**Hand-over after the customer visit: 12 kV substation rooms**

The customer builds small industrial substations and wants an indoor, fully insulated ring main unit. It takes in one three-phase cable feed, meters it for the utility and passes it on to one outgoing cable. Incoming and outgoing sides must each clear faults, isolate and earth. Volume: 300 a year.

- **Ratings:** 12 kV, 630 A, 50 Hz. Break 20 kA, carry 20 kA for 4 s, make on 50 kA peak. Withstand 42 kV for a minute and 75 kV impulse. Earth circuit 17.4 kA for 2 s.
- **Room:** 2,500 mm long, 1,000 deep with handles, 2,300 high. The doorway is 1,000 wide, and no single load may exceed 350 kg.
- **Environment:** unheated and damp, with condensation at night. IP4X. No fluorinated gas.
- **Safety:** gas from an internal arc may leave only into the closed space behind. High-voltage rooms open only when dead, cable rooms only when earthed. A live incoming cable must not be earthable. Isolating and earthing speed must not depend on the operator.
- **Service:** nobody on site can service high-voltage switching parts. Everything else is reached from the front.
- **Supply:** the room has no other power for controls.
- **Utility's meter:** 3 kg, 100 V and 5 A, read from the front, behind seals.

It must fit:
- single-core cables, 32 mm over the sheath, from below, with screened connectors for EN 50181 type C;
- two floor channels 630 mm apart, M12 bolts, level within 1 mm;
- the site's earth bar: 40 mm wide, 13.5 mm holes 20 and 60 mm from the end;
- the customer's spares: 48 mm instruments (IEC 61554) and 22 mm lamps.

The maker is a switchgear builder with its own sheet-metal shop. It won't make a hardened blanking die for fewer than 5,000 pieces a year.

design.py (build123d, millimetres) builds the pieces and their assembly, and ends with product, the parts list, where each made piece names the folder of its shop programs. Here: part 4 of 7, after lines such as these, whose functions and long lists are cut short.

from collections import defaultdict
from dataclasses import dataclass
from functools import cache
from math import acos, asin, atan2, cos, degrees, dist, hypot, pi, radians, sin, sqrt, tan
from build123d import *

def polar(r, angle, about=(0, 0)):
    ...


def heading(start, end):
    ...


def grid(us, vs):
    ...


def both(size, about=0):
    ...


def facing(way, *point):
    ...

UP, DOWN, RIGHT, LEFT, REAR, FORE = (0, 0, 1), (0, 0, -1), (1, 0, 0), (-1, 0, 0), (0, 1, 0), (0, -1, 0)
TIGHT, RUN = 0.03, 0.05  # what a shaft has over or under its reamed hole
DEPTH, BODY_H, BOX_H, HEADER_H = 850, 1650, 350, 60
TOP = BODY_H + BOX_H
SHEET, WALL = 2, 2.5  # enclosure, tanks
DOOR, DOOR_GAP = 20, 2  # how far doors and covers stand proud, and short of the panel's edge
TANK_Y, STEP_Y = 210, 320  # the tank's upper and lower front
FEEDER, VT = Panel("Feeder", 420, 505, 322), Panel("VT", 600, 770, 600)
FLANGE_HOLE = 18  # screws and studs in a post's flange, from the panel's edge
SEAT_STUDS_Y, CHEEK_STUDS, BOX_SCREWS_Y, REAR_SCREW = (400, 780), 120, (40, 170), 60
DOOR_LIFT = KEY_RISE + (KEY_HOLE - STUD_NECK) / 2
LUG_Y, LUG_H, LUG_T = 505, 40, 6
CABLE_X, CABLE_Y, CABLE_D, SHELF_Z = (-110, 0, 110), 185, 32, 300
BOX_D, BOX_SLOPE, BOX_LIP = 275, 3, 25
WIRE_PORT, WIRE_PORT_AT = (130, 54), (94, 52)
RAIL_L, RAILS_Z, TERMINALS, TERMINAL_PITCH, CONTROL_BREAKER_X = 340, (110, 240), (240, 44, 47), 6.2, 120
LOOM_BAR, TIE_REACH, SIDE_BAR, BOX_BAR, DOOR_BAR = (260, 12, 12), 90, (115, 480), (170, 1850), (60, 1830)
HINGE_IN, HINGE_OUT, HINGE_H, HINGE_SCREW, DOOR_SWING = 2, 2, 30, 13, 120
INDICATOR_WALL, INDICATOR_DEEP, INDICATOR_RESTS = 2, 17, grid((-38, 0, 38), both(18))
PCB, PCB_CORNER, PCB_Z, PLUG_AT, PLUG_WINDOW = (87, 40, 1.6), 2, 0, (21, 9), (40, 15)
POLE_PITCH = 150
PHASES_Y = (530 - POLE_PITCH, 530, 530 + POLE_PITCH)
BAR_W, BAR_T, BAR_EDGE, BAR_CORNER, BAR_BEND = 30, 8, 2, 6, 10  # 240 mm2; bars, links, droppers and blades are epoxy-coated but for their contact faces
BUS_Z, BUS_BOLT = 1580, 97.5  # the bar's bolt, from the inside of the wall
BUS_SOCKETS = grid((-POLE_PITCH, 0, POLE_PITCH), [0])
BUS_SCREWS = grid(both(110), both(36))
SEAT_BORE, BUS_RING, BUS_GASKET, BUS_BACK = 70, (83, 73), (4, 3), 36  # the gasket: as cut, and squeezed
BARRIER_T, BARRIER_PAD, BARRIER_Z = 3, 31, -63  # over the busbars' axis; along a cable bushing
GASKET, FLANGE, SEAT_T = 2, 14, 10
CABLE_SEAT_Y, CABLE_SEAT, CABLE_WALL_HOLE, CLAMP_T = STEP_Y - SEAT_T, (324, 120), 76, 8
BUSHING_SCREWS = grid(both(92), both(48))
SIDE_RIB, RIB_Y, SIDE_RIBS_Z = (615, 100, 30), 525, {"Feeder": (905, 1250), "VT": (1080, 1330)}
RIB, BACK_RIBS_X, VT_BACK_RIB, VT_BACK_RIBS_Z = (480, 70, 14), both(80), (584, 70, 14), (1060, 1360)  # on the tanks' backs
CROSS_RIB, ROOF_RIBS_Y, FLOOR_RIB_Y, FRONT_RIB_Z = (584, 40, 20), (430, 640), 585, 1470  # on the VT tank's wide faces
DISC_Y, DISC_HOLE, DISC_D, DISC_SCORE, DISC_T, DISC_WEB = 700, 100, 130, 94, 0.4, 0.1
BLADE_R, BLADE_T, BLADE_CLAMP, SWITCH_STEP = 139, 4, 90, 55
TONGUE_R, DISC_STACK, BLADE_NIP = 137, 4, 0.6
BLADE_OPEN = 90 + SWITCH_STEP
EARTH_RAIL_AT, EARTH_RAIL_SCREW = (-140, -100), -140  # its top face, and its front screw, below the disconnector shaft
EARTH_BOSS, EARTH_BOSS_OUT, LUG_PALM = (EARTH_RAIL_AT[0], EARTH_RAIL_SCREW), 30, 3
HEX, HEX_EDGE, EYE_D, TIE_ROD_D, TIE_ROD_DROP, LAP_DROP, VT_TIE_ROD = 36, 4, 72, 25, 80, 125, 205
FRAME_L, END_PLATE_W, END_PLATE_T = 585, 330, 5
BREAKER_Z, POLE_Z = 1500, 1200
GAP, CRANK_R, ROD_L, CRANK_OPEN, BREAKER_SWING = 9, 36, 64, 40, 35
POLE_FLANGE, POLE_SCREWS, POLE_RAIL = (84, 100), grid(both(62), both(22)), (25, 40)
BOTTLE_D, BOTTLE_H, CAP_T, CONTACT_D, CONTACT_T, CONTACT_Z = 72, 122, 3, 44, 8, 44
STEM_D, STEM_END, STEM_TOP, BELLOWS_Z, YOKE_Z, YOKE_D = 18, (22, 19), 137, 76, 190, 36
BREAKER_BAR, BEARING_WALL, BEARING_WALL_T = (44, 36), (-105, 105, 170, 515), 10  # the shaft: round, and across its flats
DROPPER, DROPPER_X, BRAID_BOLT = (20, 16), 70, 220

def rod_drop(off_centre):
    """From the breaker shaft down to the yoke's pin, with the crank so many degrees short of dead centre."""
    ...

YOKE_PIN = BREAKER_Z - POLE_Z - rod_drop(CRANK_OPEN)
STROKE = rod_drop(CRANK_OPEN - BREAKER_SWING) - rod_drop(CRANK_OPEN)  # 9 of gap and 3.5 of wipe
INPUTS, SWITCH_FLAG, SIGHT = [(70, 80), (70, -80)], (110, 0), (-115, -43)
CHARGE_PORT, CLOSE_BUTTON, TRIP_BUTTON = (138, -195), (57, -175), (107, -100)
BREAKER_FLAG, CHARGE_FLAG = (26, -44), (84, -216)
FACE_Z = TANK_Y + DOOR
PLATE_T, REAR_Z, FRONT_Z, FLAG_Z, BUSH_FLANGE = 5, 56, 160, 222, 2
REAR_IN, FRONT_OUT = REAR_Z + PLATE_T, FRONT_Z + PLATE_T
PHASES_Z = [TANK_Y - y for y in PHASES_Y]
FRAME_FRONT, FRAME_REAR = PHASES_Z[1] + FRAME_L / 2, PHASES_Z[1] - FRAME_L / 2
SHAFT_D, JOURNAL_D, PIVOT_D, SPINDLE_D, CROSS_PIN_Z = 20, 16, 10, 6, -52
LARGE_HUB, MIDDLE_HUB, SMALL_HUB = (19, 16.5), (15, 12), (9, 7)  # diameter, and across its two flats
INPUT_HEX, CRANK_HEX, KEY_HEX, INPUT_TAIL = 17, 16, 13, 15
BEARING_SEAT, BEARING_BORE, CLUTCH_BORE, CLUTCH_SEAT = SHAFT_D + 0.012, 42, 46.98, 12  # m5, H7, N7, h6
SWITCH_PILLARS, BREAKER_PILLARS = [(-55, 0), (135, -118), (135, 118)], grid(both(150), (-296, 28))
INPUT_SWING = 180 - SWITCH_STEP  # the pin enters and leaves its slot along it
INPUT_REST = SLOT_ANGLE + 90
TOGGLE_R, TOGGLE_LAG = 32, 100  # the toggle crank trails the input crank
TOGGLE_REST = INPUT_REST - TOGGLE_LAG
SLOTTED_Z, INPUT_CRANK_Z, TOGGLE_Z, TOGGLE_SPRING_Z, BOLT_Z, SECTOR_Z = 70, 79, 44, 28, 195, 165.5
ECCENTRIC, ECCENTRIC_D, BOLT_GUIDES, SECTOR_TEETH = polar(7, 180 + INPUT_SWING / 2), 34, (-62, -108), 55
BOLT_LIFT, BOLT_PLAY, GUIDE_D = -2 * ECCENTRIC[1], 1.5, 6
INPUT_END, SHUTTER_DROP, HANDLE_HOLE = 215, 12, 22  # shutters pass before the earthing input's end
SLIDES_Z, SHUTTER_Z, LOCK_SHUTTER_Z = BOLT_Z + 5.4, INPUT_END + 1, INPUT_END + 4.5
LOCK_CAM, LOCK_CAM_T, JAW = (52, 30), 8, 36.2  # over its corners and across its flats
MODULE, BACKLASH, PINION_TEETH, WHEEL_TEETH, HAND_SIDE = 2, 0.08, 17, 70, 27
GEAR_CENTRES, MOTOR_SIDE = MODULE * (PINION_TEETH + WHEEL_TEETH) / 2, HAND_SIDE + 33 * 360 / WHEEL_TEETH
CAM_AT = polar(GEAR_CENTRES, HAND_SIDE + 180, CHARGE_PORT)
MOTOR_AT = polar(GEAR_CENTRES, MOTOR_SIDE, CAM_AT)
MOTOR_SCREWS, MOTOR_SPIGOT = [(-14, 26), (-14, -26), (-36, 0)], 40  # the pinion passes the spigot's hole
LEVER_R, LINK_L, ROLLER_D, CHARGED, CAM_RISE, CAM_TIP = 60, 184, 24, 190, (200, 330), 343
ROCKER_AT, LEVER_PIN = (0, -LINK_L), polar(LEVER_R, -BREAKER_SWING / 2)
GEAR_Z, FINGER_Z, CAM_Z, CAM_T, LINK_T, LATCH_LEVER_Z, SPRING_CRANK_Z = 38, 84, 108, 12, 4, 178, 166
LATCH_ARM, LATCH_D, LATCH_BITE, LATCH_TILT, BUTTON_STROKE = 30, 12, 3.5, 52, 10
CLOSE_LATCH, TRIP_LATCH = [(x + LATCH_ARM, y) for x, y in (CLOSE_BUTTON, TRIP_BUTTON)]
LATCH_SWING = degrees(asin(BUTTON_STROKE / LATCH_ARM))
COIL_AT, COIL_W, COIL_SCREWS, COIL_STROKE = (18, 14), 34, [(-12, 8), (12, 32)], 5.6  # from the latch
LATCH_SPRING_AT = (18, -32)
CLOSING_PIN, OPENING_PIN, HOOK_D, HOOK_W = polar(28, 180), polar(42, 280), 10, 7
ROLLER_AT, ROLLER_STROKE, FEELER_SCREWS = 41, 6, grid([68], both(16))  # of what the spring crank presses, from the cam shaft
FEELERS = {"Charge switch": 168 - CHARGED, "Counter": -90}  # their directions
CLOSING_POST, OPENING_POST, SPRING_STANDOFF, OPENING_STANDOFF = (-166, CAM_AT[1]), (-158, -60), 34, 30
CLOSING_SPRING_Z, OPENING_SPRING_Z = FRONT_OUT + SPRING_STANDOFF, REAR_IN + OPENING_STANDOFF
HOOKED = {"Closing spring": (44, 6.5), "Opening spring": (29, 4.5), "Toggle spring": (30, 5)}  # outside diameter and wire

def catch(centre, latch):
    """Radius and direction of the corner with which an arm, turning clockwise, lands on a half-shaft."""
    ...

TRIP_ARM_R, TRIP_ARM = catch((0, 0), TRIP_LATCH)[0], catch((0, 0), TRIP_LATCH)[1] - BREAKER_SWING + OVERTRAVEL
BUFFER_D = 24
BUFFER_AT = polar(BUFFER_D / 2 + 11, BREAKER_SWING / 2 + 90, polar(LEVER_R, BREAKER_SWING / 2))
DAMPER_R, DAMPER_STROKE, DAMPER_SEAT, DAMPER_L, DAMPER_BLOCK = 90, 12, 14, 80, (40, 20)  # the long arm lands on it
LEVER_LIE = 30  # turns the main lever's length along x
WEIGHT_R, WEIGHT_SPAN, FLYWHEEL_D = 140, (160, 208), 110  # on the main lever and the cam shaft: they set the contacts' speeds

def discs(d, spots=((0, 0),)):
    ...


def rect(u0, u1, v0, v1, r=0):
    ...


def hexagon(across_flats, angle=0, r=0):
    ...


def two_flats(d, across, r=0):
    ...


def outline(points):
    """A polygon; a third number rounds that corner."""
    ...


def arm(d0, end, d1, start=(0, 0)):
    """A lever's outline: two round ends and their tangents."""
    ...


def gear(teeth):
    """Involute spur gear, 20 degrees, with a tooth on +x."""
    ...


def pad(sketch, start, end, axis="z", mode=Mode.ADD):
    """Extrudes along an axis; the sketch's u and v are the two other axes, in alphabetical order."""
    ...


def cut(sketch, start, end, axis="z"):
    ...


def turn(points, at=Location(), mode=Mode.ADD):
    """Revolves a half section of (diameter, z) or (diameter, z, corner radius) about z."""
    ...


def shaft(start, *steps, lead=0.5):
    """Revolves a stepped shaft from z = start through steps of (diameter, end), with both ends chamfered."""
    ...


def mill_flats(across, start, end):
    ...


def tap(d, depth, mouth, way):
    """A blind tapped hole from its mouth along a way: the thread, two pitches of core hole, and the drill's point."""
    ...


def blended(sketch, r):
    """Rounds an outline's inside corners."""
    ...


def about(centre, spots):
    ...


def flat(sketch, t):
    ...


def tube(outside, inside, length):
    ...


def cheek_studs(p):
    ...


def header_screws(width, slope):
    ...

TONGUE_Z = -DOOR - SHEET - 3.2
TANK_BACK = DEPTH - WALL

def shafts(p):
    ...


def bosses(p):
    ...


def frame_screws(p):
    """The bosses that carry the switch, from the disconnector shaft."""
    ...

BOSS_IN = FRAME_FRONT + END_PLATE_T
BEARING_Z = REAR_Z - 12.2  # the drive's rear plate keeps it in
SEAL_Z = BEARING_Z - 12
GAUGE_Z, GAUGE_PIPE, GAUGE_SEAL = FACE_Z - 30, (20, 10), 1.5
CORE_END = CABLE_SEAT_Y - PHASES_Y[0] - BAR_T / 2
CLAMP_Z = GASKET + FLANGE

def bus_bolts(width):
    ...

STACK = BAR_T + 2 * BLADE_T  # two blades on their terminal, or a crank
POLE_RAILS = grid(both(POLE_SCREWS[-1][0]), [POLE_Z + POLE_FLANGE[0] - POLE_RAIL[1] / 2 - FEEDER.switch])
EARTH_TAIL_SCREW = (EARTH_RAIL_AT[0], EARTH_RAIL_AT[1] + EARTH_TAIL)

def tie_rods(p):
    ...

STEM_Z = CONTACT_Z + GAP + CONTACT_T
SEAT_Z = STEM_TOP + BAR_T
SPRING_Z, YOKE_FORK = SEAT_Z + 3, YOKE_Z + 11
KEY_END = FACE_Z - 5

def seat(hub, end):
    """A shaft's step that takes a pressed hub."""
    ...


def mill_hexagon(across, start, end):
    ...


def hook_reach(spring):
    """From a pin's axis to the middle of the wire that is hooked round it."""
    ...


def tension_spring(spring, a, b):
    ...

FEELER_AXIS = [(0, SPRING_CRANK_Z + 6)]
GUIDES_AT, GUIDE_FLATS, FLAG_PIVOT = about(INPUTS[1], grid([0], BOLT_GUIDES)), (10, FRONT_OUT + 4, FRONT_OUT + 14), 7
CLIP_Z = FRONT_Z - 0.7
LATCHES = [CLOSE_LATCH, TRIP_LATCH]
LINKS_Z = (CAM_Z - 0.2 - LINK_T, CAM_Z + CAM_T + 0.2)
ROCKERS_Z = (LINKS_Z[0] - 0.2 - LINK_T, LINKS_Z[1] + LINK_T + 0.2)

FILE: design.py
def cam_lift(turned):
    """Share of the stroke after so many degrees clockwise; the rise is harmonic."""
    return (1 - cos(pi * min(max((turned - CAM_RISE[0]) / (CAM_RISE[1] - CAM_RISE[0]), 0), 1))) / 2


def cam_point(turned):
    """Where the roller touches the cam."""
    def roller(angle):
        centre = polar(LEVER_R, BREAKER_SWING * (cam_lift(angle) - 0.5), ROCKER_AT)
        return polar(dist(CAM_AT, centre), heading(CAM_AT, centre) + angle)

    slack = 0.4 * max(CAM_RISE[1] - turned, 0) / (CAM_RISE[1] - CAM_RISE[0])  # open, the breaker rests on its damper
    return polar(ROLLER_D / 2 + slack, heading(roller(turned - 0.01), roller(turned + 0.01)) + 90, roller(turned))


@cache
def make_closing_cam():
    rise, tip = [cam_point(a) for a in range(CAM_RISE[0], CAM_RISE[1] + 1, 5)], cam_point(CAM_TIP)
    base = hypot(*rise[0])
    root = (tip[0], sqrt(base**2 - tip[0] ** 2))
    with BuildPart() as piece:
        with BuildSketch(mode=Mode.PRIVATE) as lobe:
            with BuildLine():
                Spline(*rise)
                ThreePointArc(rise[-1], cam_point((CAM_RISE[1] + CAM_TIP) / 2), tip)
                Line(tip, root)
                ThreePointArc(root, (-base, 0), rise[0])
            make_face()
        pad(blended(lobe.sketch, 6), 0, CAM_T)
        cut(two_flats(*LARGE_HUB), 0, CAM_T)
    return piece.part


@cache
def make_cam_spacer():
    return tube(26, SHAFT_D, CAM_Z - FINGER_Z - 8)


@cache
def make_closing_finger():
    """Lands on the closing half-shaft just after the spring has passed dead centre. Its disc holds the closing speed to 0.6 m/s."""
    r, angle = catch(CAM_AT, CLOSE_LATCH)
    return flat(blended(discs(FLYWHEEL_D) + Rot(0, 0, angle + CHARGED) * outline([(0, 0), (r, 0), (r - 1.5, 6), (0, 17)]), 6) - two_flats(*LARGE_HUB), 8)


@cache
def make_spring_crank():
    return flat(arm(32, CLOSING_PIN, 24) - two_flats(*MIDDLE_HUB) - discs(12, [CLOSING_PIN]), 10)


@cache
def make_crank_pin():
    with BuildPart() as piece:
        shaft(SPRING_CRANK_Z, (12 + TIGHT, SPRING_CRANK_Z + 10), (14, CLOSING_SPRING_Z - HOOK_W / 2), (HOOK_D, CLOSING_SPRING_Z + HOOK_W / 2), (14, FLAG_Z))
        tap(5, 12, (0, 0, FLAG_Z), DOWN)
    return piece.part


@cache
def make_closing_spring():
    """Of its 48 J, the contact springs take 14 and the opening spring 13."""
    return tension_spring("Closing spring", CLOSING_POST, about(CAM_AT, [CLOSING_PIN])[0])


@cache
def make_opening_spring():
    """Open, it holds the lever on the damper with 17 N m against 12 from gas pressure, bellows and weight."""
    return tension_spring("Opening spring", OPENING_POST, OPENING_PIN)


@cache
def make_buffer_post():
    with BuildPart() as piece:
        shaft(REAR_Z, (PIVOT_D, REAR_IN), (20, CAM_Z - 2), (14, CAM_Z + CAM_T + 3))
    return piece.part


@cache
def make_buffer():
    return tube(BUFFER_D, 13.6, CAM_T + 4)


@cache
def make_damper_block():
    """Welded on the rear plate; the damper's axis is z, and x points away from the plate."""
    w, t = DAMPER_BLOCK
    return flat(rect(REAR_IN - CAM_Z - CAM_T / 2, w / 2, *both(w / 2)) - discs(20), t)


@cache
def make_damper_case():
    """Takes the 20 J of an opening in oil, so that the contacts don't bounce back."""
    with BuildPart() as piece:
        shaft(6, (20, DAMPER_L))
        pad(hexagon(24), 6, DAMPER_SEAT)
        turn([(0, 6), (6.1, 6), (6.1, 48 - DAMPER_STROKE), (12.1, 48 - DAMPER_STROKE), (12.1, 54), (0, 54)], mode=Mode.SUBTRACT)
    return piece.part


@cache
def make_damper_rod():
    with BuildPart() as piece:
        shaft(0, (12, 6), (6, 48), (12, 54), lead=1)
    return piece.part


@cache
def make_charging_wheel():
    return flat(gear(WHEEL_TEETH) - discs(CLUTCH_BORE), 14)


@cache
def make_wheel_clutch():
    return tube(47, SHAFT_D, 14)


@cache
def make_hand_pinion():
    return flat(gear(PINION_TEETH) - discs(20), 16)


@cache
def make_hand_clutch():
    """The motor overruns it, so that a handle stays still; its ring slips before a hand can overload the closing latch."""
    return tube(20 + TIGHT, CLUTCH_SEAT - TIGHT, 16)


@cache
def make_motor_pinion():
    return flat(gear(PINION_TEETH) - discs(18), 16)


@cache
def make_motor_clutch():
    return tube(18 + TIGHT, 12 - TIGHT, 16)


@cache
def make_charging_shaft():
    """Only a handle turns it: nitrided, in greased bores."""
    with BuildPart() as piece:
        shaft(GEAR_Z - 1, (CLUTCH_SEAT, GEAR_Z + 15), (JOURNAL_D - RUN, REAR_IN + 0.1), (SHAFT_D, FRONT_Z - 0.1), (JOURNAL_D - RUN, KEY_END))
        mill_hexagon(KEY_HEX, KEY_END - 24, KEY_END)
    return piece.part


@cache
def make_motor_case():
    """Its mounting face on z = 0, the output pointing to -z. Unscrewed from the front, it comes out with its pinion."""
    with BuildPart() as piece:
        pad(discs(46) + rect(-44, -4, -33, 33, 8), 0, 42)
        pad(discs(50, [(14, 26)]), -130, -40, "x")
        pad(discs(MOTOR_SPIGOT - RUN), -PLATE_T, 0)
        turn([(0, -PLATE_T), (12.05, -PLATE_T), (12.05, 9.9), (20.2, 9.9), (20.2, 20.1), (0, 20.1)], mode=Mode.SUBTRACT)
        pad(discs(5, MOTOR_SCREWS), -PLATE_T, 0)
        for at in MOTOR_SCREWS:
            pad(Pos(*at) * hexagon(8), 42, 45.5)
    return piece.part


@cache
def make_motor_shaft():
    with BuildPart() as piece:
        shaft(GEAR_Z - 2 - REAR_IN, (12, 10), (20, 20))
    return piece.part


def half_shaft(centre, latch, low, high):
    """Half of it is milled away where the arm passes; the flats at its front end carry the lever."""
    with BuildPart() as piece:
        shaft(REAR_Z - 1, (PIVOT_D - RUN, REAR_IN + 0.1), (LATCH_D, FRONT_Z - 0.1), (PIVOT_D - RUN, LATCH_LEVER_Z), seat(SMALL_HUB, LATCH_LEVER_Z + 6))
        cut(Rot(0, 0, heading(latch, centre) + LATCH_TILT) * rect(0, LATCH_D, *both(LATCH_D)), low - 2, high + 2)
        mill_flats(SMALL_HUB[1], LATCH_LEVER_Z, LATCH_LEVER_Z + 6)
    return piece.part


@cache
def make_closing_half_shaft():
    return half_shaft(CAM_AT, CLOSE_LATCH, FINGER_Z, FINGER_Z + 8)


@cache
def make_trip_half_shaft():
    return half_shaft((0, 0), TRIP_LATCH, CAM_Z, CAM_Z + CAM_T)


@cache
def make_latch_lever():
    """The button's cone lifts its long arm; the coil presses its tail down."""
    return flat(discs(23) + rect(-LATCH_ARM - 6, 0, 5, 11, 1) + rect(0, COIL_AT[0] + 7, -6, 0, 1) - two_flats(*SMALL_HUB), 6)


LATCH_SEAT = LATCH_SPRING_AT[1] + 2


@cache
def make_latch_spring_post():
    with BuildPart() as piece:
        shaft(FRONT_Z, (SPINDLE_D + TIGHT, FRONT_OUT), (12, LATCH_LEVER_Z + 10))
        cut(discs(6.5, [(0, LATCH_LEVER_Z + 3)]), 2, 7, "y")
    return piece.part


@cache
def make_latch_spring():
    return tube(6, 4.6, -6 - LATCH_SEAT)


CONE_Z = LATCH_LEVER_Z + 6


@cache
def make_push_rod():
    wide = 10 + 2 * BUTTON_STROKE
    with BuildPart() as piece:
        shaft(FRONT_Z - 4, (SPINDLE_D - RUN, CLIP_Z - 0.05), (5, FRONT_Z), (SPINDLE_D - RUN, FRONT_OUT + BUTTON_STROKE), (7.5, CONE_Z + BUTTON_STROKE),
              (16, FACE_Z - 10), (12.08, FACE_Z))
        turn([(0, CONE_Z - 1), (10, CONE_Z - 1), (10, CONE_Z), (wide, CONE_Z + BUTTON_STROKE), (wide, CONE_Z + BUTTON_STROKE + 1), (0, CONE_Z + BUTTON_STROKE + 1)])
    return piece.part


@cache
def make_button_spring():
    return tube(9.6, 8, CONE_Z - 1 - FRONT_OUT)


@cache
def make_button():
    with BuildPart() as piece:
        turn([(12, -10), (22, -10), (22, 13, 2), (0, 13), (0, 1), (12, 1)])
    return piece.part

@cache
def make_breaker_flag():
    r, angle = hypot(*BREAKER_FLAG), heading((0, 0), BREAKER_FLAG)
    closed = polar(r, angle - BREAKER_SWING)
    return flat(arm(18, BREAKER_FLAG, 32) + arm(18, closed, 32) - discs(5.2), 1.5)


@cache
def make_charge_flag():
    """Rides on the crank pin, and stands in its window when the spring is charged."""
    x, y = polar(dist(CAM_AT, CHARGE_FLAG), heading(CAM_AT, CHARGE_FLAG) + CHARGED)
    return flat(arm(14, (x - CLOSING_PIN[0], y - CLOSING_PIN[1]), 26) - discs(5.2), 1.5)


PLUNGER = [(0, LATCH_LEVER_Z + 3 - FRONT_OUT)]


@cache
def make_coil_case():
    """2 N m on the half-shaft, and 1 N m at 70% of the supply, against 0.7 to 0.9 of friction and spring."""
    with BuildPart() as piece:
        pad(rect(*both(COIL_W / 2), 0, 40, 2), 0, COIL_W)
        cut(discs(4.1, PLUNGER), 0, 6, "y")
        cut(discs(10.1, PLUNGER), 6, 30 + COIL_STROKE, "y")
        pad(discs(4, COIL_SCREWS), -PLATE_T, 0)
        pad(discs(7, COIL_SCREWS), COIL_W, COIL_W + 3)
    return piece.part


@cache
def make_coil_plunger():
    with BuildPart() as piece:
        shaft(-COIL_AT[1], (4, 6 + COIL_STROKE), (10, 30 + COIL_STROKE), lead=0.2)
    return piece.part


# ---------------------------------------------------------------- putting it together
OUT, IN = UP, DOWN  # on a face whose z points to the viewer
FLIP, UPRIGHT = Rot(180, 0, 0), Rot(0, 0, 90)
places, in_panel, mechanics, bodies = defaultdict(list), defaultdict(list), defaultdict(list), {"frame": []}


def front(x, y, z):
    return Pos(x, y, z) * Rot(90, 0, 0)


def sideways(s, *point):
    """z toward +x or -x, x toward the rear."""
    return Plane(point, x_dir=REAR, z_dir=(s, 0, 0)).location


def layer(z, spots, turned=Location()):
    return [Pos(*spot, z) * turned for spot in spots]


def note(kind, **entry):
    mechanics[kind].append(entry)


def join(kind, copies, others):
    copies, others = ([c] if isinstance(c, str) else c for c in (copies, others))
    pairs = zip(copies, others) if len(copies) == len(others) else grid(copies, others)
    mechanics["joins"] += [[a, b, kind] for a, b in pairs]


class Bench:
    """Places copies in its own coordinates, and keeps the steps in which they go together."""

    def __init__(self, base=Location(), body="frame", steps=None, label=""):
        self.base, self.body, self.label = base, body, label
        self.steps = [] if steps is None else steps

    def at(self, place=Location(), body=None, label=None):
        """The same work, from another datum."""
        return Bench(self.base * place, self.named(body) if body else self.body, self.steps, label or self.label)

    def aside(self, place=Location(), body=None, label=None):
        """A group that is built first and fitted as one."""
        group = self.at(place, body, label)
        group.steps = []
        return group

    def named(self, name):
        return name if name == "frame" else f"{self.label} {name}".strip()

    def own(self, piece):
        """This panel's copies of a piece."""
        return in_panel[self.label, piece]

    def point(self, *point):
        return [round(v, 4) for v in (self.base * Pos(*point)).position]

    def way(self, way):
        return [round(a - b, 4) for a, b in zip(self.point(*way), self.point(0, 0, 0))]

    def step(self, copies, way, travel):
        if isinstance(way, str):
            self.steps.append({"put": copies, "in_place": way})
        elif isinstance(way, list):
            self.steps.append({"put": copies, "path": [self.way(move) for move in way]})
        else:
            self.steps.append({"put": copies, **({"from": self.way(way), "travel": travel} if way else {})})

    def place(self, piece, at, body=None):
        places[piece].append(self.base * at)
        copy, body = f"{piece}-{len(places[piece])}", self.named(body) if body else self.body
        self.own(piece).append(copy)
        if body != "frame":
            bodies.setdefault(body, []).append(copy)
        return copy

    def put(self, piece, at=Location(), way=None, travel=50, body=None, **joined):
        copies = [self.place(piece, one, body) for one in (at if isinstance(at, list) else [at])]
        self.step(list(copies), way, travel)
        for kind, others in joined.items():
            join(kind, copies, others)
        return copies if isinstance(at, list) else copies[0]

    def also(self, piece, at=Location(), body=None):
        """A further part of the bought unit that the last step has put."""
        self.steps[-1]["put"].append(copy := self.place(piece, at, body))
        return copy

    def copies(self, steps=None):
        inside = [self.copies(step["steps"]) if "group" in step else step["put"] for step in steps or self.steps]
        return [copy for copies in inside for copy in copies if not copy.startswith("@")]

    def fit(self, name, group, way=None, travel=50):
        self.steps.append({"group": group.named(name), "steps": group.steps})
        self.step(["@" + group.named(name)], way, travel)

    def joint(self, name, kind, at, axis, span=None, on=None, **more):
        note("joints", name=self.named(name), type=kind, on=self.named(on) if on else self.body, moves=self.named(name),
             at=self.point(*at), axis=self.way(axis), **({"range": list(span)} if span else {}), **more)
        return self.named(name)

    def spring(self, piece, start, end, way, travel=50):
        """From (body, point) to (body, point): its seats, or the pins along z that it is hooked round."""
        a, b = Vector(start[1]), Vector(end[1])
        along = (b - a).normalized()
        if piece in HOOKED:
            a, b = a - along * hook_reach(piece), b + along * hook_reach(piece)
            copy = self.put(piece, Plane(a, x_dir=along.cross(Vector(OUT)), z_dir=along).location, way, travel, "frame")
        else:
            copy = self.put(piece, facing(along, *a), way, travel, start[0])
        mechanics["springs"].append({"copy": copy, "from": [self.named(start[0]), self.point(*a)], "to": [self.named(end[0]), self.point(*b)]})
        return copy


def stops(joint, ends, a, b):
    for at in ends:
        note("stops", joint=joint, at=at, between=[a, b])


def fit_bus_bushing(bench, name, wall):
    face = bench.at(wall)
    face.put("Bus gasket", Pos(0, 0, SEAT_T - (BUS_GASKET[0] - BUS_GASKET[1]) / 2), OUT, 40)
    casting = face.aside()
    cores = casting.put("Bus bushing core", layer(0, BUS_SOCKETS))
    casting.put("Bus bushing", way="poured", overmould=cores)
    face.fit(name, casting, OUT, 40)
    face.put("Bolt M8x25", layer(SEAT_T + CLAMP_Z, BUS_SCREWS), OUT, 130)


def fit_pole(switch, phase):
    """One encapsulated interrupter with its contact spring, screwed to the pole rails."""
    letter = "ABC"[phase]
    stem, yoke, rod = (f"{part} {letter}" for part in ("contact", "yoke", "rod"))
    pole = switch.aside(Pos(0, POLE_Z - FEEDER.switch, PHASES_Z[phase]) * Rot(-90, 0, 0))
    fixed = pole.put("Fixed stem")
    low_cap = pole.put("Fixed end cap", way=UP, braze=fixed)
    fixed_disc = pole.put("Contact disc", Pos(0, 0, CONTACT_Z - CONTACT_T), UP, braze=fixed)
    envelope = pole.put("Envelope", way=UP, travel=60, braze=low_cap)
    pole.put("Vapour shield", Pos(0, 0, 20), UP, 110, braze=envelope)
    moving = pole.aside(body=stem)
    moving_stem = moving.put("Moving stem")
    moving_disc = moving.put("Moving contact disc", Pos(0, 0, STEM_Z) * FLIP, DOWN, braze=moving_stem)
    pole.fit(f"stem {letter}", moving, UP, 80)
    bellows = pole.spring("Bellows", (stem, (0, 0, BELLOWS_Z)), ("frame", (0, 0, BOTTLE_H - CAP_T)), UP, 70)
    join("braze", bellows, moving_stem)
    top_cap = pole.put("Moving end cap", Pos(0, 0, BOTTLE_H - CAP_T), UP, braze=envelope)
    housing = pole.put("Pole housing", way="poured", overmould=[envelope, low_cap, top_cap])
    mechanics["fills"].append({"in": envelope, "of": "vacuum", "litres": 0.2})
    pole.put("Stem guide", Pos(0, 0, BOTTLE_H), [(0, 0, 18), (90, 0, 0)], glue=housing)
    braid = pole.put("Braid", way=RIGHT, travel=70, body=stem)
    lug = (DROPPER_X + DROPPER[0] / 2 + BAR_T, BAR_T / 2 - DROPPER[1] / 2, BRAID_BOLT)
    mechanics["springs"].append({"copy": braid, "from": [pole.named(stem), pole.point(-10, 0, STEM_TOP + BAR_T / 2)], "to": ["frame", pole.point(lug[0] - BAR_T / 2, 0, BRAID_BOLT + 10)]})
    pole.put("Spring seat", Pos(0, 0, SEAT_Z), UP, 70, stem)
    pole.spring("Contact spring", (stem, (0, 0, SPRING_Z)), (yoke, (0, 0, YOKE_Z)), UP, 70)
    yoke_copy = pole.put("Yoke", way=UP, body=yoke)
    bolt = pole.put("Spring bolt", way=UP, travel=110, body=stem)
    here = switch.at(Pos(0, POLE_Z - FEEDER.switch, PHASES_Z[phase]) * Rot(-90, 0, 0))
    here.fit(f"pole {letter}", pole, REAR, 520)
    here.put("Cap screw M8x35", layer(POLE_FLANGE[1], POLE_SCREWS), UP, 40)
    here.put("Dropper", Pos(DROPPER_X, lug[1], BUS_Z - POLE_Z), UP)
    here.put("Bolt M8x25", facing(RIGHT, *lug), RIGHT)
    pole.joint(yoke, "slide", (0, 0, YOKE_Z), DOWN, (0, STROKE))
    wipe = pole.joint(stem, "slide", (0, 0, YOKE_Z), UP, (0, STROKE - GAP), on=yoke)
    note("followers", joint=wipe, between=[moving_disc, fixed_disc], toward=-1)
    stops(wipe, [0], bolt, yoke_copy)
    pole.joint(rod, "hinge", (0, 0, YOKE_PIN), FORE, on=yoke)
    return yoke_copy


def fit_breaker(switch):
    """Poles, cranks and bearing walls are slid on in turn from the rear."""
    axis = (0, BREAKER_Z - FEEDER.switch)
    crank_way = 270 - CRANK_OPEN
    crank_pin, yoke_pin = polar(CRANK_R, crank_way), (0, -rod_drop(CRANK_OPEN))
    group, turned = switch.aside(Pos(*axis), "breaker"), Rot(0, 0, crank_way)
    rod = group.put("Breaker shaft", turned)
    group.put("Breaker drive shaft", way=OUT, travel=60)
    group.put("Dowel 8x32", turned * facing(RIGHT, -16, 0, CROSS_PIN_Z), (*polar(1, crank_way), 0), press=rod)
    switch.fit("breaker shaft", group, IN, 880)
    here = switch.at(Pos(*axis))
    for phase, (letter, z) in enumerate(zip("ABC", PHASES_Z)):
        if phase:
            wall = switch.aside(Pos(0, 0, z + (POLE_PITCH - BEARING_WALL_T) / 2))
            sheet = wall.put("Bearing wall", glue=switch.own("Pole rail"))
            wall.put("Wall bush", Pos(*axis), IN, snap=sheet)
            switch.fit(f"bearing wall {letter}", wall, IN, 440)
        yoke = fit_pole(switch, phase)
        crank = here.put("Pole crank", Pos(0, 0, z) * turned, IN, 480, "breaker", glue=rod)
        here.put("Insulating rod", Pos(*yoke_pin, z - BAR_T / 2) * Rot(0, 0, heading(yoke_pin, crank_pin)), LEFT, body=f"rod {letter}")
        here.put("Dowel 8x16", Pos(*crank_pin, z - STACK / 2), IN, 20, "breaker", press=crank)
        here.put("Dowel 8x32", Pos(*yoke_pin, z - 16), IN, 40, f"yoke {letter}", press=yoke)
        note("loops", between=[here.named(f"rod {letter}"), here.named("breaker")], at=here.point(*crank_pin, z), axis=list(FORE))


def switch_module(tank, p):
    """Disconnector and breaker between two end plates, built outside and slid in from the rear."""
    switch = tank.aside(front(0, TANK_Y, p.switch))
    turned = Rot(0, 0, BLADE_OPEN)
    rotor = switch.aside(body="disconnector")
    rod = rotor.put("Switch shaft", turned)
    rotor.put("Switch drive shaft", way=OUT, travel=60)
    rotor.put("Dowel 8x32", turned * facing(RIGHT, -16, 0, CROSS_PIN_Z), (*polar(1, BLADE_OPEN), 0), press=rod)
    rotor.put("Shaft sleeve", Pos(0, 0, PHASES_Z[0] + STACK / 2), IN, 620)
    clamp = polar(BLADE_CLAMP, BLADE_OPEN)
    for z, link in zip(PHASES_Z, ("Front", "Middle", "Rear")):
        rotor.put("Blade", Pos(0, 0, z + BAR_T / 2) * turned, IN, 480)
        rotor.put("Pivot terminal", Pos(0, 0, z - BAR_T / 2), IN, 480, "frame")
        rotor.put("Blade", Pos(0, 0, z - STACK / 2) * turned, IN, 480)
        rotor.put("Shaft sleeve", Pos(0, 0, z + STACK / 2 - POLE_PITCH), IN, 480)
        rotor.put("Field cap stud", Pos(*clamp, z + STACK / 2), OUT, 30)
        rotor.put("Disc spring", Pos(*clamp, z - STACK / 2) * FLIP, IN, 20)
        rotor.put("Field cap", Pos(*clamp, z - STACK / 2 - DISC_STACK) * FLIP, IN, 20)
        lap = rotor.at(Pos(0, -LAP_DROP, z - BAR_T / 2), "frame")
        lap.put(f"{link} cable link", Rot(-90, 0, 0), IN, 30)
        lap.put("Bolt M10x30", Pos(0, 0, -BAR_T) * FLIP, IN, 40)
        lap.put("Nut M10", Pos(0, 0, BAR_T), OUT, 25)
    switch.fit("disconnector shaft", rotor)
    switch.put("Tie rod", Pos(*tie_rods(p)[0], FRAME_REAR), IN, 600)
    switch.put(f"{p.kind} end plate", Pos(0, 0, FRAME_FRONT), OUT, 220)
    earth = switch.aside(Pos(*EARTH_RAIL_AT))
    rail = earth.put("Earth rail", Pos(0, 0, FRAME_REAR))
    earth.put("Earth contact", [Pos(0, 0, z) for z in PHASES_Z], (0, 1, 0), solder=rail)  # silver braze
    switch.fit("earth rail", earth, LEFT, 80)
    ends = tie_rods(p) + POLE_RAILS * (p is FEEDER)
    if p is FEEDER:
        switch.put("Pole rail", layer(FRAME_REAR, POLE_RAILS), IN, 600)
    else:
        live = switch.aside()
        live.put("Tie rod", Pos(*tie_rods(p)[1], FRAME_REAR))
        for z in PHASES_Z:
            live.put("Live contact", Pos(0, 0, z - BAR_T / 2), IN, 480)
        switch.fit("live contacts", live, (0, 1, 0), 120)
    switch.put("Bolt M8x16", layer(BOSS_IN, ends), OUT)
    if p is FEEDER:
        fit_breaker(switch)
    rear = switch.put(f"{p.kind} rear end plate", Pos(0, 0, FRAME_REAR - END_PLATE_T), IN)
    switch.put("Bolt M8x16", layer(FRAME_REAR - END_PLATE_T, ends + [EARTH_TAIL_SCREW], FLIP), IN)
    switch.put("Bush 20", layer(FRAME_REAR - END_PLATE_T, about((0, -p.switch), shafts(p)), FLIP), IN, press=rear)
    return switch


def gas_tank(panel, p, end):
    tank = panel.aside()
    face, lower = tank.at(front(0, TANK_Y, 0)), tank.at(front(0, CABLE_SEAT_Y, p.bushings))
    wrapper = tank.put(f"{p.kind} tank wrapper", Pos(0, 0, p.floor))
    face.put("Tank boss", layer(0, bosses(p)), OUT, weld=wrapper)
    earth = face.at(Pos(EARTH_BOSS[0], p.switch + EARTH_BOSS[1]))
    earth.put("Earth boss", way=OUT, solder=wrapper)  # silver braze
    housings = face.put("Seal housing", layer(0, shafts(p)), OUT, weld=wrapper)
    sight = face.at(Pos(SIGHT[0], p.switch + SIGHT[1]))
    sight.put("Sight port", way=OUT, weld=wrapper)
    face.put("Gauge pipe", Pos(*p.gauge), OUT, weld=wrapper)
    face.put("Fill valve", Pos(*p.valve), OUT, weld=wrapper)
    if p is VT:
        tank.put("Cross rib", layer(BODY_H, grid([0], ROOF_RIBS_Y)) + [Pos(0, FLOOR_RIB_Y, p.floor + WALL)], UP, weld=wrapper)
        face.put("Cross rib", Pos(0, FRONT_RIB_Z, -WALL) * FLIP, IN, weld=wrapper)
    face.put("Short stud", layer(0, grid(both(p.half - FLANGE_HOLE), cheek_studs(p))), IN, weld=wrapper)
    lower.put("Cable bushing seat", Pos(0, 0, -SEAT_T), OUT, weld=wrapper)
    tank.put("Short stud", layer(p.floor, grid(both(p.half - FLANGE_HOLE), SEAT_STUDS_Y), FLIP), UP, weld=wrapper)
    tank.put("Bursting disc", Pos(0, DISC_Y, p.floor) * FLIP, DOWN, weld=wrapper)
    walls = {s: sideways(-s, s * p.inner, PHASES_Y[1], BUS_Z) for s in (-1, 1)}
    for s, hand in ((-1, "left"), (1, "right")):
        side, inward = tank.aside(), (-s, 0, 0)
        wall = side.put(f"{p.kind} tank side", Pos(s * (p.inner + WALL / 2) - WALL / 2, 0, p.floor))
        side.put("Side rib", [sideways(-s, s * p.inner, RIB_Y, z) for z in SIDE_RIBS_Z[p.kind]], inward, weld=wall)
        side.put("Bushing seat", walls[s], inward, weld=wall)
        tank.fit(f"{hand} wall", side, (s, 0, 0))
        join("weld", wall, wrapper)
        tank.put("Lifting lug", sideways(1, s * (p.half - SHEET * (s == end) - LUG_T / 2) - LUG_T / 2, LUG_Y, BODY_H), UP, weld=[wrapper, wall])
    for s, hand in ((-1, "left"), (1, "right")):
        fit_bus_bushing(tank, f"{hand} bus bushing", walls[s])
    if p is FEEDER:
        at = sideways(1, SIDE_RIB[2] - p.inner, PHASES_Y[1], sum(SIDE_RIBS_Z[p.kind]) / 2)
        tank.put("Blade barrier", at, [(20, 0, 0), (0, 560, 0)], glue=tank.own("Side rib")[:2])
    lower.put("Cable bushing gasket", Pos(0, 0, -0.25), OUT)
    for x, letter in zip(CABLE_X, "ABC"):
        casting = lower.aside(Pos(x, 0))
        cast_in = [casting.put("Cable bushing core"), casting.put("Bushing screen", way=IN, travel=100)]
        casting.put("Cable bushing", way="poured", overmould=cast_in)
        lower.fit(f"cable bushing {letter}", casting, OUT, 200)
    lower.put("Bushing clamp", Pos(0, 0, CLAMP_Z), OUT, 130)
    lower.put("Cap screw M8x35", layer(CLAMP_Z + CLAMP_T, BUSHING_SCREWS), OUT, 130)

    lower.put("Link barrier", Pos(0, 0, BARRIER_Z - BARRIER_T), IN, 500, glue=tank.own("Cable bushing"))
    tank.fit("switch", switch_module(tank, p), REAR, 880)
    # A long socket reaches these straight through the rear end plate.
    earth.put("Bolt M8x25", Pos(0, 0, FRAME_FRONT - BAR_T) * FLIP, IN, 650)
    face.put("Bolt M8x16", layer(FRAME_FRONT, about((0, p.switch), frame_screws(p)), FLIP), IN, 650)
    face.put("Shaft seal", layer(SEAL_Z, shafts(p)), OUT, 200, press=housings)
    for at, body, kind in zip(shafts(p), ("disconnector", "breaker"), ("Switch", "Breaker")):
        face.put("Bearing outer ring", Pos(*at, BEARING_Z), OUT, 200)
        join("press", face.also("Bearing inner ring", Pos(*at, BEARING_Z), body), tank.own(f"{kind} drive shaft"))
    lower.put("Bolt M10x25", layer(CORE_END - BAR_T, grid(CABLE_X, [0]), FLIP), IN, 30)
    for y in PHASES_Y:
        lap = y + BAR_T / 2
        over = [(0, 40, 0), (0, 0, 45), (0, DEPTH - y, 0)]
        tank.put(f"{p.kind} busbar", front(0, lap + BAR_T, BUS_Z), over)
        tank.put("Bolt M10x25", [facing(REAR, x, lap + BAR_T, BUS_Z) for x in bus_bolts(p.width)], over)
        if p is FEEDER:
            tank.put("Bolt M8x25", facing(REAR, DROPPER_X, lap + BAR_T, BUS_Z), over)
        else:
            tank.put("Bolt M10x30", facing(REAR, 0, lap + BAR_T, BUS_Z), over)
            tank.put("Nut M10", facing(FORE, 0, lap - BAR_T, BUS_Z), [(0, -25, 0), (0, 0, 45), (0, DEPTH, 0)])
    tank.put(f"{p.kind} bus barrier", Pos(0, PHASES_Y[1], BUS_Z + BARRIER_PAD), [(0, 0, 5), (0, 600, 0)], glue=tank.own("Bus bushing"))
    back = tank.aside()
    lid = back.put(f"{p.kind} tank back", Pos(0, TANK_BACK, p.floor))
    if p is VT:
        back.put("VT back rib", [front(0, TANK_BACK, z) for z in VT_BACK_RIBS_Z], FORE, weld=lid)
    else:
        back.put("Tank rib", [front(x, TANK_BACK, (p.floor + BODY_H) / 2) * Rot(0, 0, 90) for x in BACK_RIBS_X], FORE, weld=lid)
    tank.fit("tank back", back, REAR)
    join("weld", lid, [wrapper, *tank.own(f"{p.kind} tank side")])
    sight.put("Sight seal", Pos(0, 0, 1.85), OUT)
    sight.put("Sight glass", Pos(0, 0, 3), OUT)
    sight.put("Sight tube", way=OUT)
    earth.put("Bolt M10x20", Pos(0, 0, EARTH_BOSS_OUT + LUG_PALM), OUT)
    face.put("Gauge seal", Pos(*p.gauge, GAUGE_Z - GAUGE_SEAL), OUT)
    face.put("Gauge case", Pos(*p.gauge, GAUGE_Z), OUT)
    face.also("Gauge dial", Pos(*p.gauge, GAUGE_Z))
    mechanics["fills"].append({"in": wrapper, "of": "dry air", "litres": 250})
    return tank


def fit_auxiliary_switch(turning, way):
    turning.put("Auxiliary switch", way=way, travel=70, body="frame")
    turning.also("Auxiliary rotor")


def switch_drive(panel, p):
    drive = panel.at(front(0, TANK_Y, p.switch))
    main = drive.joint("disconnector", "hinge", (0, 0, 0), OUT, both(SWITCH_STEP))
    main_shaft = panel.own("Switch drive shaft")
    inputs = list(zip(("isolating input", "earthing input"), INPUTS, (1, -1)))
    rear = drive.aside()
    rear_plate = rear.put("Switch rear plate", Pos(0, 0, REAR_Z))
    slotted = rear.put("Slotted plate", Pos(0, 0, SLOTTED_Z), OUT, body="disconnector", press=main_shaft)
    input_shafts, hooks, toggles, pins = [], [], [], []
    for name, at, s in inputs:
        part, turned = rear.aside(Pos(*at), name), Rot(0, 0, s * INPUT_REST)
        input_shafts.append(part.put("Input shaft", turned))
        pins.append(part.put("Input crank", Pos(0, 0, INPUT_CRANK_Z) * turned, IN, 60, press=input_shafts[-1]))
        if p is FEEDER and s > 0:
            part.put("Interlock cam", Pos(0, 0, LINKS_Z[1] + (LINK_T - LOCK_CAM_T) / 2), OUT, 110, press=input_shafts[-1])
        rear.fit(name, part, OUT)
        crank = "Toggle crank" if s > 0 else "Earthing toggle crank"
        toggles.append(rear.put(crank, Pos(*at, TOGGLE_Z) * Rot(0, 0, s * TOGGLE_REST), IN, body=name, press=input_shafts[-1]))
        hooks.append((name, (*polar(TOGGLE_R, s * TOGGLE_REST, at), TOGGLE_SPRING_Z)))
    rear.spring("Toggle spring", *hooks, IN)
    drive.fit("switch drive plate", rear, OUT, 220)
    drive.put("Pillar", layer(0, SWITCH_PILLARS), OUT)
    for (name, at, s), toggle in zip(inputs, toggles):
        stops(drive.joint(name, "hinge", (*at, REAR_IN), (0, 0, s), (0, INPUT_SWING)), (0, INPUT_SWING), toggle, rear_plate)
    note("followers", joint=main, between=[slotted, *pins], pushed=True)
    if p is FEEDER:
        breaker_drive(panel)  # its interlock link goes over the isolating input

    lid = drive.aside()
    front_plate = lid.put("Switch front plate", Pos(0, 0, FRONT_Z))
    lid.put("Bush 16", Pos(0, 0, FRONT_Z) * FLIP, IN, press=front_plate)
    flag = lid.aside(Pos(*SWITCH_FLAG), "switch flag")
    spindle = flag.put("Switch flag")
    fit_auxiliary_switch(flag, IN)
    sectors = [flag.put("Flag sector", Pos(0, 0, SECTOR_Z) * Rot(0, 0, 180), IN, press=spindle)]
    lid.fit("switch flag", flag, OUT)
    drive.fit("switch drive front", lid, OUT, 80)
    drive.put("Bolt M8x16", layer(FRONT_OUT, SWITCH_PILLARS), OUT)
    sectors.append(drive.put("Flag sector", Pos(0, 0, SECTOR_Z), OUT, body="disconnector", press=main_shaft))
    note("couples", follows=drive.joint("switch flag", "hinge", (*SWITCH_FLAG, FRONT_Z), OUT), drive=main, ratio=-1, between=sectors)
    drive.put("Eccentric", Pos(*INPUTS[1], BOLT_Z - 1), OUT, body="earthing input", press=input_shafts[1])


def fit_door_bolt(panel, p):
    drive = panel.at(front(0, TANK_Y, p.switch))
    posts = drive.put("Guide post", layer(0, GUIDES_AT), OUT)
    bolt = drive.put("Door bolt", Pos(*INPUTS[1], BOLT_Z), [(0, 0, 8), (0, 5, 0), (0, 0, 80)], body="door bolt")
    shutter = drive.put("Door shutter", Pos(*INPUTS[1]), [(0, 0, 8), (0, 5, 0), (0, 0, 90)], body="door shutter")
    drive.put("Screw M4x10", layer(SLIDES_Z, GUIDES_AT), OUT)
    feels = drive.joint("door shutter", "slide", (*GUIDES_AT[0], SLIDES_Z), (0, 1, 0), (-SHUTTER_DROP, DOOR_LIFT))
    stops(feels, (-SHUTTER_DROP, DOOR_LIFT), shutter, posts[0])
    note("followers", joint=feels, between=[shutter, panel.own(f"{p.kind} cable door")[0]], toward=-1)
    lift = drive.joint("door bolt", "slide", (*INPUTS[1], BOLT_Z), (0, 1, 0), (0, BOLT_LIFT))
    stops(lift, (0, BOLT_LIFT), bolt, posts[0])
    note("loops", between=[lift, drive.named("earthing input")], type="slot", along=list(RIGHT), axis=list(FORE),
         at=drive.point(*about(INPUTS[1], [ECCENTRIC])[0], BOLT_Z + 1.5))


def release(drive, name, latch, half_shaft_copy):
    """Lever and return spring of one half-shaft."""
    at = drive.at(Pos(*latch))
    lever = at.put("Latch lever", Pos(0, 0, LATCH_LEVER_Z), OUT, body=f"{name} latch", press=half_shaft_copy)
    x, z = LATCH_SPRING_AT[0], LATCH_LEVER_Z + 3
    at.spring("Latch spring", ("frame", (x, LATCH_SEAT, z)), (f"{name} latch", (x, -6, z)), OUT)
    return lever


def breaker_drive(panel):
    drive = panel.at(front(0, TANK_Y, BREAKER_Z))
    main_shaft = panel.own("Breaker drive shaft")
    rear = drive.aside()
    rear_plate = rear.put("Breaker rear plate", Pos(0, 0, REAR_Z))
    rear.put("Opening post", Pos(*OPENING_POST, REAR_IN), OUT, weld=rear_plate)
    post = rear.put("Buffer post", Pos(*BUFFER_AT), OUT, weld=rear_plate)
    dashpot = rear.at(Plane((*polar(DAMPER_R, TRIP_ARM), CAM_Z + CAM_T / 2), x_dir=OUT, z_dir=(*polar(1, TRIP_ARM - 90), 0)).location)
    dashpot.put("Damper block", Pos(0, 0, DAMPER_SEAT), RIGHT, weld=rear_plate)
    damper = [dashpot.put("Damper case", way=DOWN, travel=80), dashpot.also("Damper rod", body="damper")]
    buffer = rear.put("Buffer", Pos(*BUFFER_AT, CAM_Z - 2), OUT, press=post)
    rear.put("Bush 20", Pos(*CAM_AT, REAR_IN), OUT, press=rear_plate)
    motor = [rear.put("Motor case", Pos(*MOTOR_AT, REAR_IN), OUT), rear.also("Motor shaft", Pos(*MOTOR_AT, REAR_IN), "motor")]
    cam_shaft = rear.put("Cam shaft", Pos(*CAM_AT), OUT, body="cam")
    clutch = rear.put("Wheel clutch", Pos(*CAM_AT, GEAR_Z), IN, body="cam", press=cam_shaft)
    wheel = rear.put("Charging wheel", Pos(*CAM_AT, GEAR_Z) * Rot(0, 0, HAND_SIDE), IN, body="cam", press=clutch)
    charging_shaft = rear.put("Charging shaft", Pos(*CHARGE_PORT) * Rot(0, 0, HAND_SIDE), OUT, body="charging shaft")
    clutch = rear.put("Hand clutch", Pos(*CHARGE_PORT, GEAR_Z - 1), IN, body="charging shaft", press=charging_shaft)
    hand_pinion = rear.put("Hand pinion", Pos(*CHARGE_PORT, GEAR_Z - 1) * Rot(0, 0, HAND_SIDE), IN, body="charging shaft", press=clutch)
    clutch = rear.put("Motor clutch", Pos(*MOTOR_AT, GEAR_Z - 1), IN, body="motor", press=motor[1])
    motor_pinion = rear.put("Motor pinion", Pos(*MOTOR_AT, GEAR_Z - 1) * Rot(0, 0, MOTOR_SIDE), IN, body="motor", press=clutch)
    drive.fit("breaker drive plate", rear, OUT, 220)
    drive.put("Pillar", layer(0, BREAKER_PILLARS), OUT)

    turning = drive.at(Pos(*CAM_AT), "cam")
    turning.put("Closing finger", Pos(0, 0, FINGER_Z), OUT, 110, press=cam_shaft)
    turning.put("Cam spacer", Pos(0, 0, FINGER_Z + 8), OUT, 100)
    turning.put("Closing cam", Pos(0, 0, CAM_Z), OUT, 90, press=cam_shaft)
    linkage, low_pin = drive.aside(), about(ROCKER_AT, [LEVER_PIN])[0]
    rocker_shaft = linkage.put("Rocker shaft", Pos(*ROCKER_AT), body="rocker")
    rockers = [linkage.put("Rocker arm", Pos(*ROCKER_AT, z) * Rot(0, 0, -BREAKER_SWING / 2), way, 60, "rocker", press=rocker_shaft) for z, way in zip(ROCKERS_Z, (IN, OUT))]
    links = [linkage.put(name, Pos(*LEVER_PIN, z), RIGHT, body="link") for name, z in zip(("Drive link", "Interlock link"), LINKS_Z)]
    linkage.put("Cam roller", Pos(*low_pin, CAM_Z), RIGHT, body="rocker")
    linkage.put("Dowel 10x30", Pos(*low_pin, CAM_Z + CAM_T / 2 - 15), OUT, body="rocker", press=rockers)
    lever = linkage.put("Main lever", Pos(0, 0, CAM_Z) * Rot(0, 0, -LEVER_LIE), LEFT, 90, "breaker", press=main_shaft)
    linkage.put("Dowel 10x20", Pos(*LEVER_PIN, CAM_Z + CAM_T / 2 - 10), OUT, body="link", press=links)
    linkage.put("Hook pin", Pos(*OPENING_PIN, CAM_Z) * FLIP, IN, body="breaker", press=lever)
    drive.fit("linkage", linkage, OUT, 180)
    drive.spring("Opening spring", ("frame", (*OPENING_POST, OPENING_SPRING_Z)), ("breaker", (*OPENING_PIN, OPENING_SPRING_Z)), (0, 1, 0), 30)
    half_shafts = [drive.put(f"{name} half shaft", Pos(*at), OUT, body=f"{name.lower()} latch") for name, at in zip(("Closing", "Trip"), LATCHES)]

    lid = drive.aside()
    front_plate = lid.put("Breaker front plate", Pos(0, 0, FRONT_Z))
    lid.put("Spring post", Pos(*CLOSING_POST, FRONT_OUT), OUT, weld=front_plate)
    lid.put("Bush 16", layer(FRONT_Z, [(0, 0), CAM_AT], FLIP), IN, press=front_plate)
    coils = []
    for name, latch in zip(("closing", "trip"), LATCHES):
        lid.put("Latch spring post", Pos(*latch) * Pos(*LATCH_SPRING_AT), OUT, press=front_plate)
        coil = lid.at(Pos(*latch) * Pos(*COIL_AT, FRONT_OUT))
        coils.append([coil.put("Coil case", way=OUT), coil.also("Coil plunger", facing((0, 1, 0), 0, *PLUNGER[0]), f"{name} coil")])
    drive.fit("breaker drive front", lid, OUT, 80)
    drive.put("Bolt M8x16", layer(FRONT_OUT, BREAKER_PILLARS), OUT)
    for name, latch, button, cap, half, coil in zip(("closing", "trip"), LATCHES, (CLOSE_BUTTON, TRIP_BUTTON), ("Button", "Trip button"), half_shafts, coils):
        latch_lever = release(drive, name, latch, half)
        drive.spring("Button spring", ("frame", (*button, FRONT_OUT)), (f"{name} button", (*button, CONE_Z - 1)), OUT)
        pushed = drive.at(Pos(*button), f"{name} button")
        rod = pushed.put("Push rod", way=OUT)
        clip = pushed.put("Clip 5", Pos(0, 0, CLIP_Z), LEFT, 20, snap=rod)
        pushed.put(cap, Pos(0, 0, FACE_Z), OUT, press=rod)
        press = drive.joint(f"{name} button", "slide", (*button, FRONT_Z), IN, (0, BUTTON_STROKE))
        stops(press, [0], clip, front_plate)
        stops(press, [BUTTON_STROKE], rod, front_plate)
        fire = drive.joint(f"{name} coil", "slide", (latch[0] + COIL_AT[0], latch[1] + COIL_AT[1], LATCH_LEVER_Z + 3), (0, -1, 0), (0, COIL_STROKE))
        stops(fire, (0, COIL_STROKE), *coil)
        note("drives", joint=fire, by=coil, rated=110, peak=150, speed=400, brake=False)
        free = drive.joint(f"{name} latch", "hinge", (*latch, FRONT_Z), IN, (0, LATCH_SWING))
        brushed = [half, lever] if name == "trip" else []
        note("followers", joint=free, between=[latch_lever, rod, coil[1], *brushed], toward=-1)

    crank = turning.put("Spring crank", Pos(0, 0, SPRING_CRANK_Z), OUT, press=cam_shaft)
    turning.put("Crank pin", Pos(*CLOSING_PIN), OUT, press=crank, weld=crank)  # a fillet round its collar, preheated
    drive.spring("Closing spring", ("frame", (*CLOSING_POST, CLOSING_SPRING_Z)), ("cam", (*about(CAM_AT, [CLOSING_PIN])[0], CLOSING_SPRING_Z)), OUT)
    for name, way in FEELERS.items():
        feeler = drive.at(Pos(*CAM_AT) * Rot(0, 0, way))
        case, plunger = feeler.put(name, way=OUT), feeler.also(f"{name} plunger", body=name.lower())
        pressed = feeler.joint(name.lower(), "slide", (ROLLER_AT, *FEELER_AXIS[0]), RIGHT, (0, ROLLER_STROKE))
        stops(pressed, (0, ROLLER_STROKE), plunger, case)
        note("followers", joint=pressed, between=[plunger, crank], toward=-1)
    fit_auxiliary_switch(drive.at(body="breaker"), OUT)
    for flag, on in (("Charge flag", turning.at(Pos(*CLOSING_PIN))), ("Breaker flag", drive.at(body="breaker"))):
        on.put(flag, Pos(0, 0, FLAG_Z), OUT)
        on.put("Screw M5x10", Pos(0, 0, FLAG_Z + 1.5), OUT)

    # The cam throws the roller out and the lever brushes past the trip half-shaft, which holds it while the cam goes on round.
    main = drive.joint("breaker", "hinge", (0, 0, 0), OUT, (0, BREAKER_SWING), after={drive.named("trip button"): BUTTON_STROKE})
    stops(main, [0], lever, damper[1])
    stops(main, [BREAKER_SWING], lever, buffer)
    cushion = dashpot.joint("damper", "slide", (0, 0, 0), DOWN, (0, DAMPER_STROKE))
    stops(cushion, (0, DAMPER_STROKE), *damper)
    note("followers", joint=cushion, between=[damper[1], lever], toward=1)
    drive.joint("rocker", "hinge", (*ROCKER_AT, CAM_Z), OUT)
    link = drive.joint("link", "hinge", (*low_pin, CAM_Z), OUT, on="rocker")
    note("loops", between=[link, main], at=drive.point(*LEVER_PIN, CAM_Z + CAM_T / 2), axis=list(FORE))
    cycle = drive.joint("cam", "hinge", (*CAM_AT, CAM_Z), IN, after={drive.named("closing button"): BUTTON_STROKE, main: BREAKER_SWING})
    for name, at, pinion in (("motor", MOTOR_AT, motor_pinion), ("charging shaft", CHARGE_PORT, hand_pinion)):
        note("couples", follows=drive.joint(name, "hinge", (*at, REAR_IN), OUT), drive=cycle, ratio=WHEEL_TEETH / PINION_TEETH, between=[pinion, wheel])
    note("drives", joint=cycle, by=motor, rated=38, peak=75, speed=36, brake=True)  # 10 N m at 25 rpm through 17:70; the worm holds


def hang_door(bench, name, door, left, heights, locks):
    """left: x of the door's edge. The bench's datum is the door's face. locks: (name, kind, place, hub)."""
    axis, sheet = (left + HINGE_IN, -HINGE_OUT), door.steps[0]["put"][0]
    face = door.at(front(0, 0, 0))
    for lock, kind, at, hub in locks:
        pair = [face.put(f"{kind} case", Pos(*at), OUT, snap=sheet), face.also(f"{kind} grip", Pos(*at) * Pos(*hub), lock)]
        face.joint(lock, "hinge", (*about(at, [hub])[0], 0), OUT, (0, 90), holds_by=pair)
    for z in heights:
        door.put("Hinge leaf", Pos(*axis, z), LEFT, weld=sheet)
        post = door.also("Hinge post", Pos(*axis, z), "frame")
    bench.fit(name, door, FORE, 180)
    swung, first = {copy: [0, -300, 0] for copy in door.copies() if not copy.startswith("Hinge post")}, len(bench.steps)
    bench.put("Screw M5x10", [facing(REAR, axis[0] + HINGE_SCREW, DOOR + SHEET, z) for z in heights], [(0, 15, 0), (30, 0, 0), (0, -80, 0)])
    for lock, kind, at, hub in locks:
        bench.put(f"{kind} tongue", front(0, 0, 0) * Pos(*at) * Pos(*hub, TONGUE_Z), [(0, 8, 0), (-30, 0, 0), (0, -80, 0)], body=lock)
    for step in bench.steps[first:]:  # these go in with the door open
        step["aside"] = swung
    swing = bench.joint(name, "hinge", (*axis, heights[0]), DOWN, (0, DOOR_SWING), after={bench.named(lock[0]): 90 for lock in locks})
    stops(swing, [DOOR_SWING], sheet, post)

def fit_live_indicator(face, at, sheet):
    unit = face.aside(Pos(*at))
    case = unit.put("Indicator case", snap=sheet)
    unit.put("Indicator board", Pos(0, 0, PCB_Z) * FLIP, OUT)
    unit.put("Indicator face", Pos(0, 0, INDICATOR_WALL), OUT, glue=case)
    face.fit("live indicator", unit, OUT)


def fit_header(panel, kind, width, slope):
    top = panel.at(Pos(0, 0, TOP))
    top.put(f"{kind} header", way=UP)
    top.put("Sheet screw", header_screws(width, slope), (0, *polar(1, 90 - slope)), 70)


def fit_instrument_box(panel, p, end):
    box = panel.aside(Pos(0, 0, BODY_H))
    shell = box.put(f"{p.kind} instrument box")
    roof = box.put(f"{p.kind} box roof", way=UP, travel=BOX_H, weld=shell)
    box.put("Loom bar", sideways(1, SHEET - p.half, BOX_BAR[0], BOX_BAR[1] - BODY_H) * UPRIGHT, [(40, 0, 0), (0, -220, 0)], weld=shell)
    wall = box.at(front(0, BOX_D - SHEET, 0))
    wall.put("Device rail", layer(0, grid([0], RAILS_Z)), OUT, 290, weld=roof)  # spot welds
    if end:
        box.put("Wire port cover", sideways(end, end * p.half, *WIRE_PORT_AT), (end, 0, 0), snap=shell)
    panel.fit("instrument box", box, UP)
    for s in (-1, 1):
        panel.put("Sheet screw", layer(BODY_H + SHEET, grid([s * (p.half - FLANGE_HOLE)], BOX_SCREWS_Y)), [(0, 0, 40), (-s * 40, 0, 0), (0, -220, 0)])
    fit_header(panel, p.kind, p.width, BOX_SLOPE)
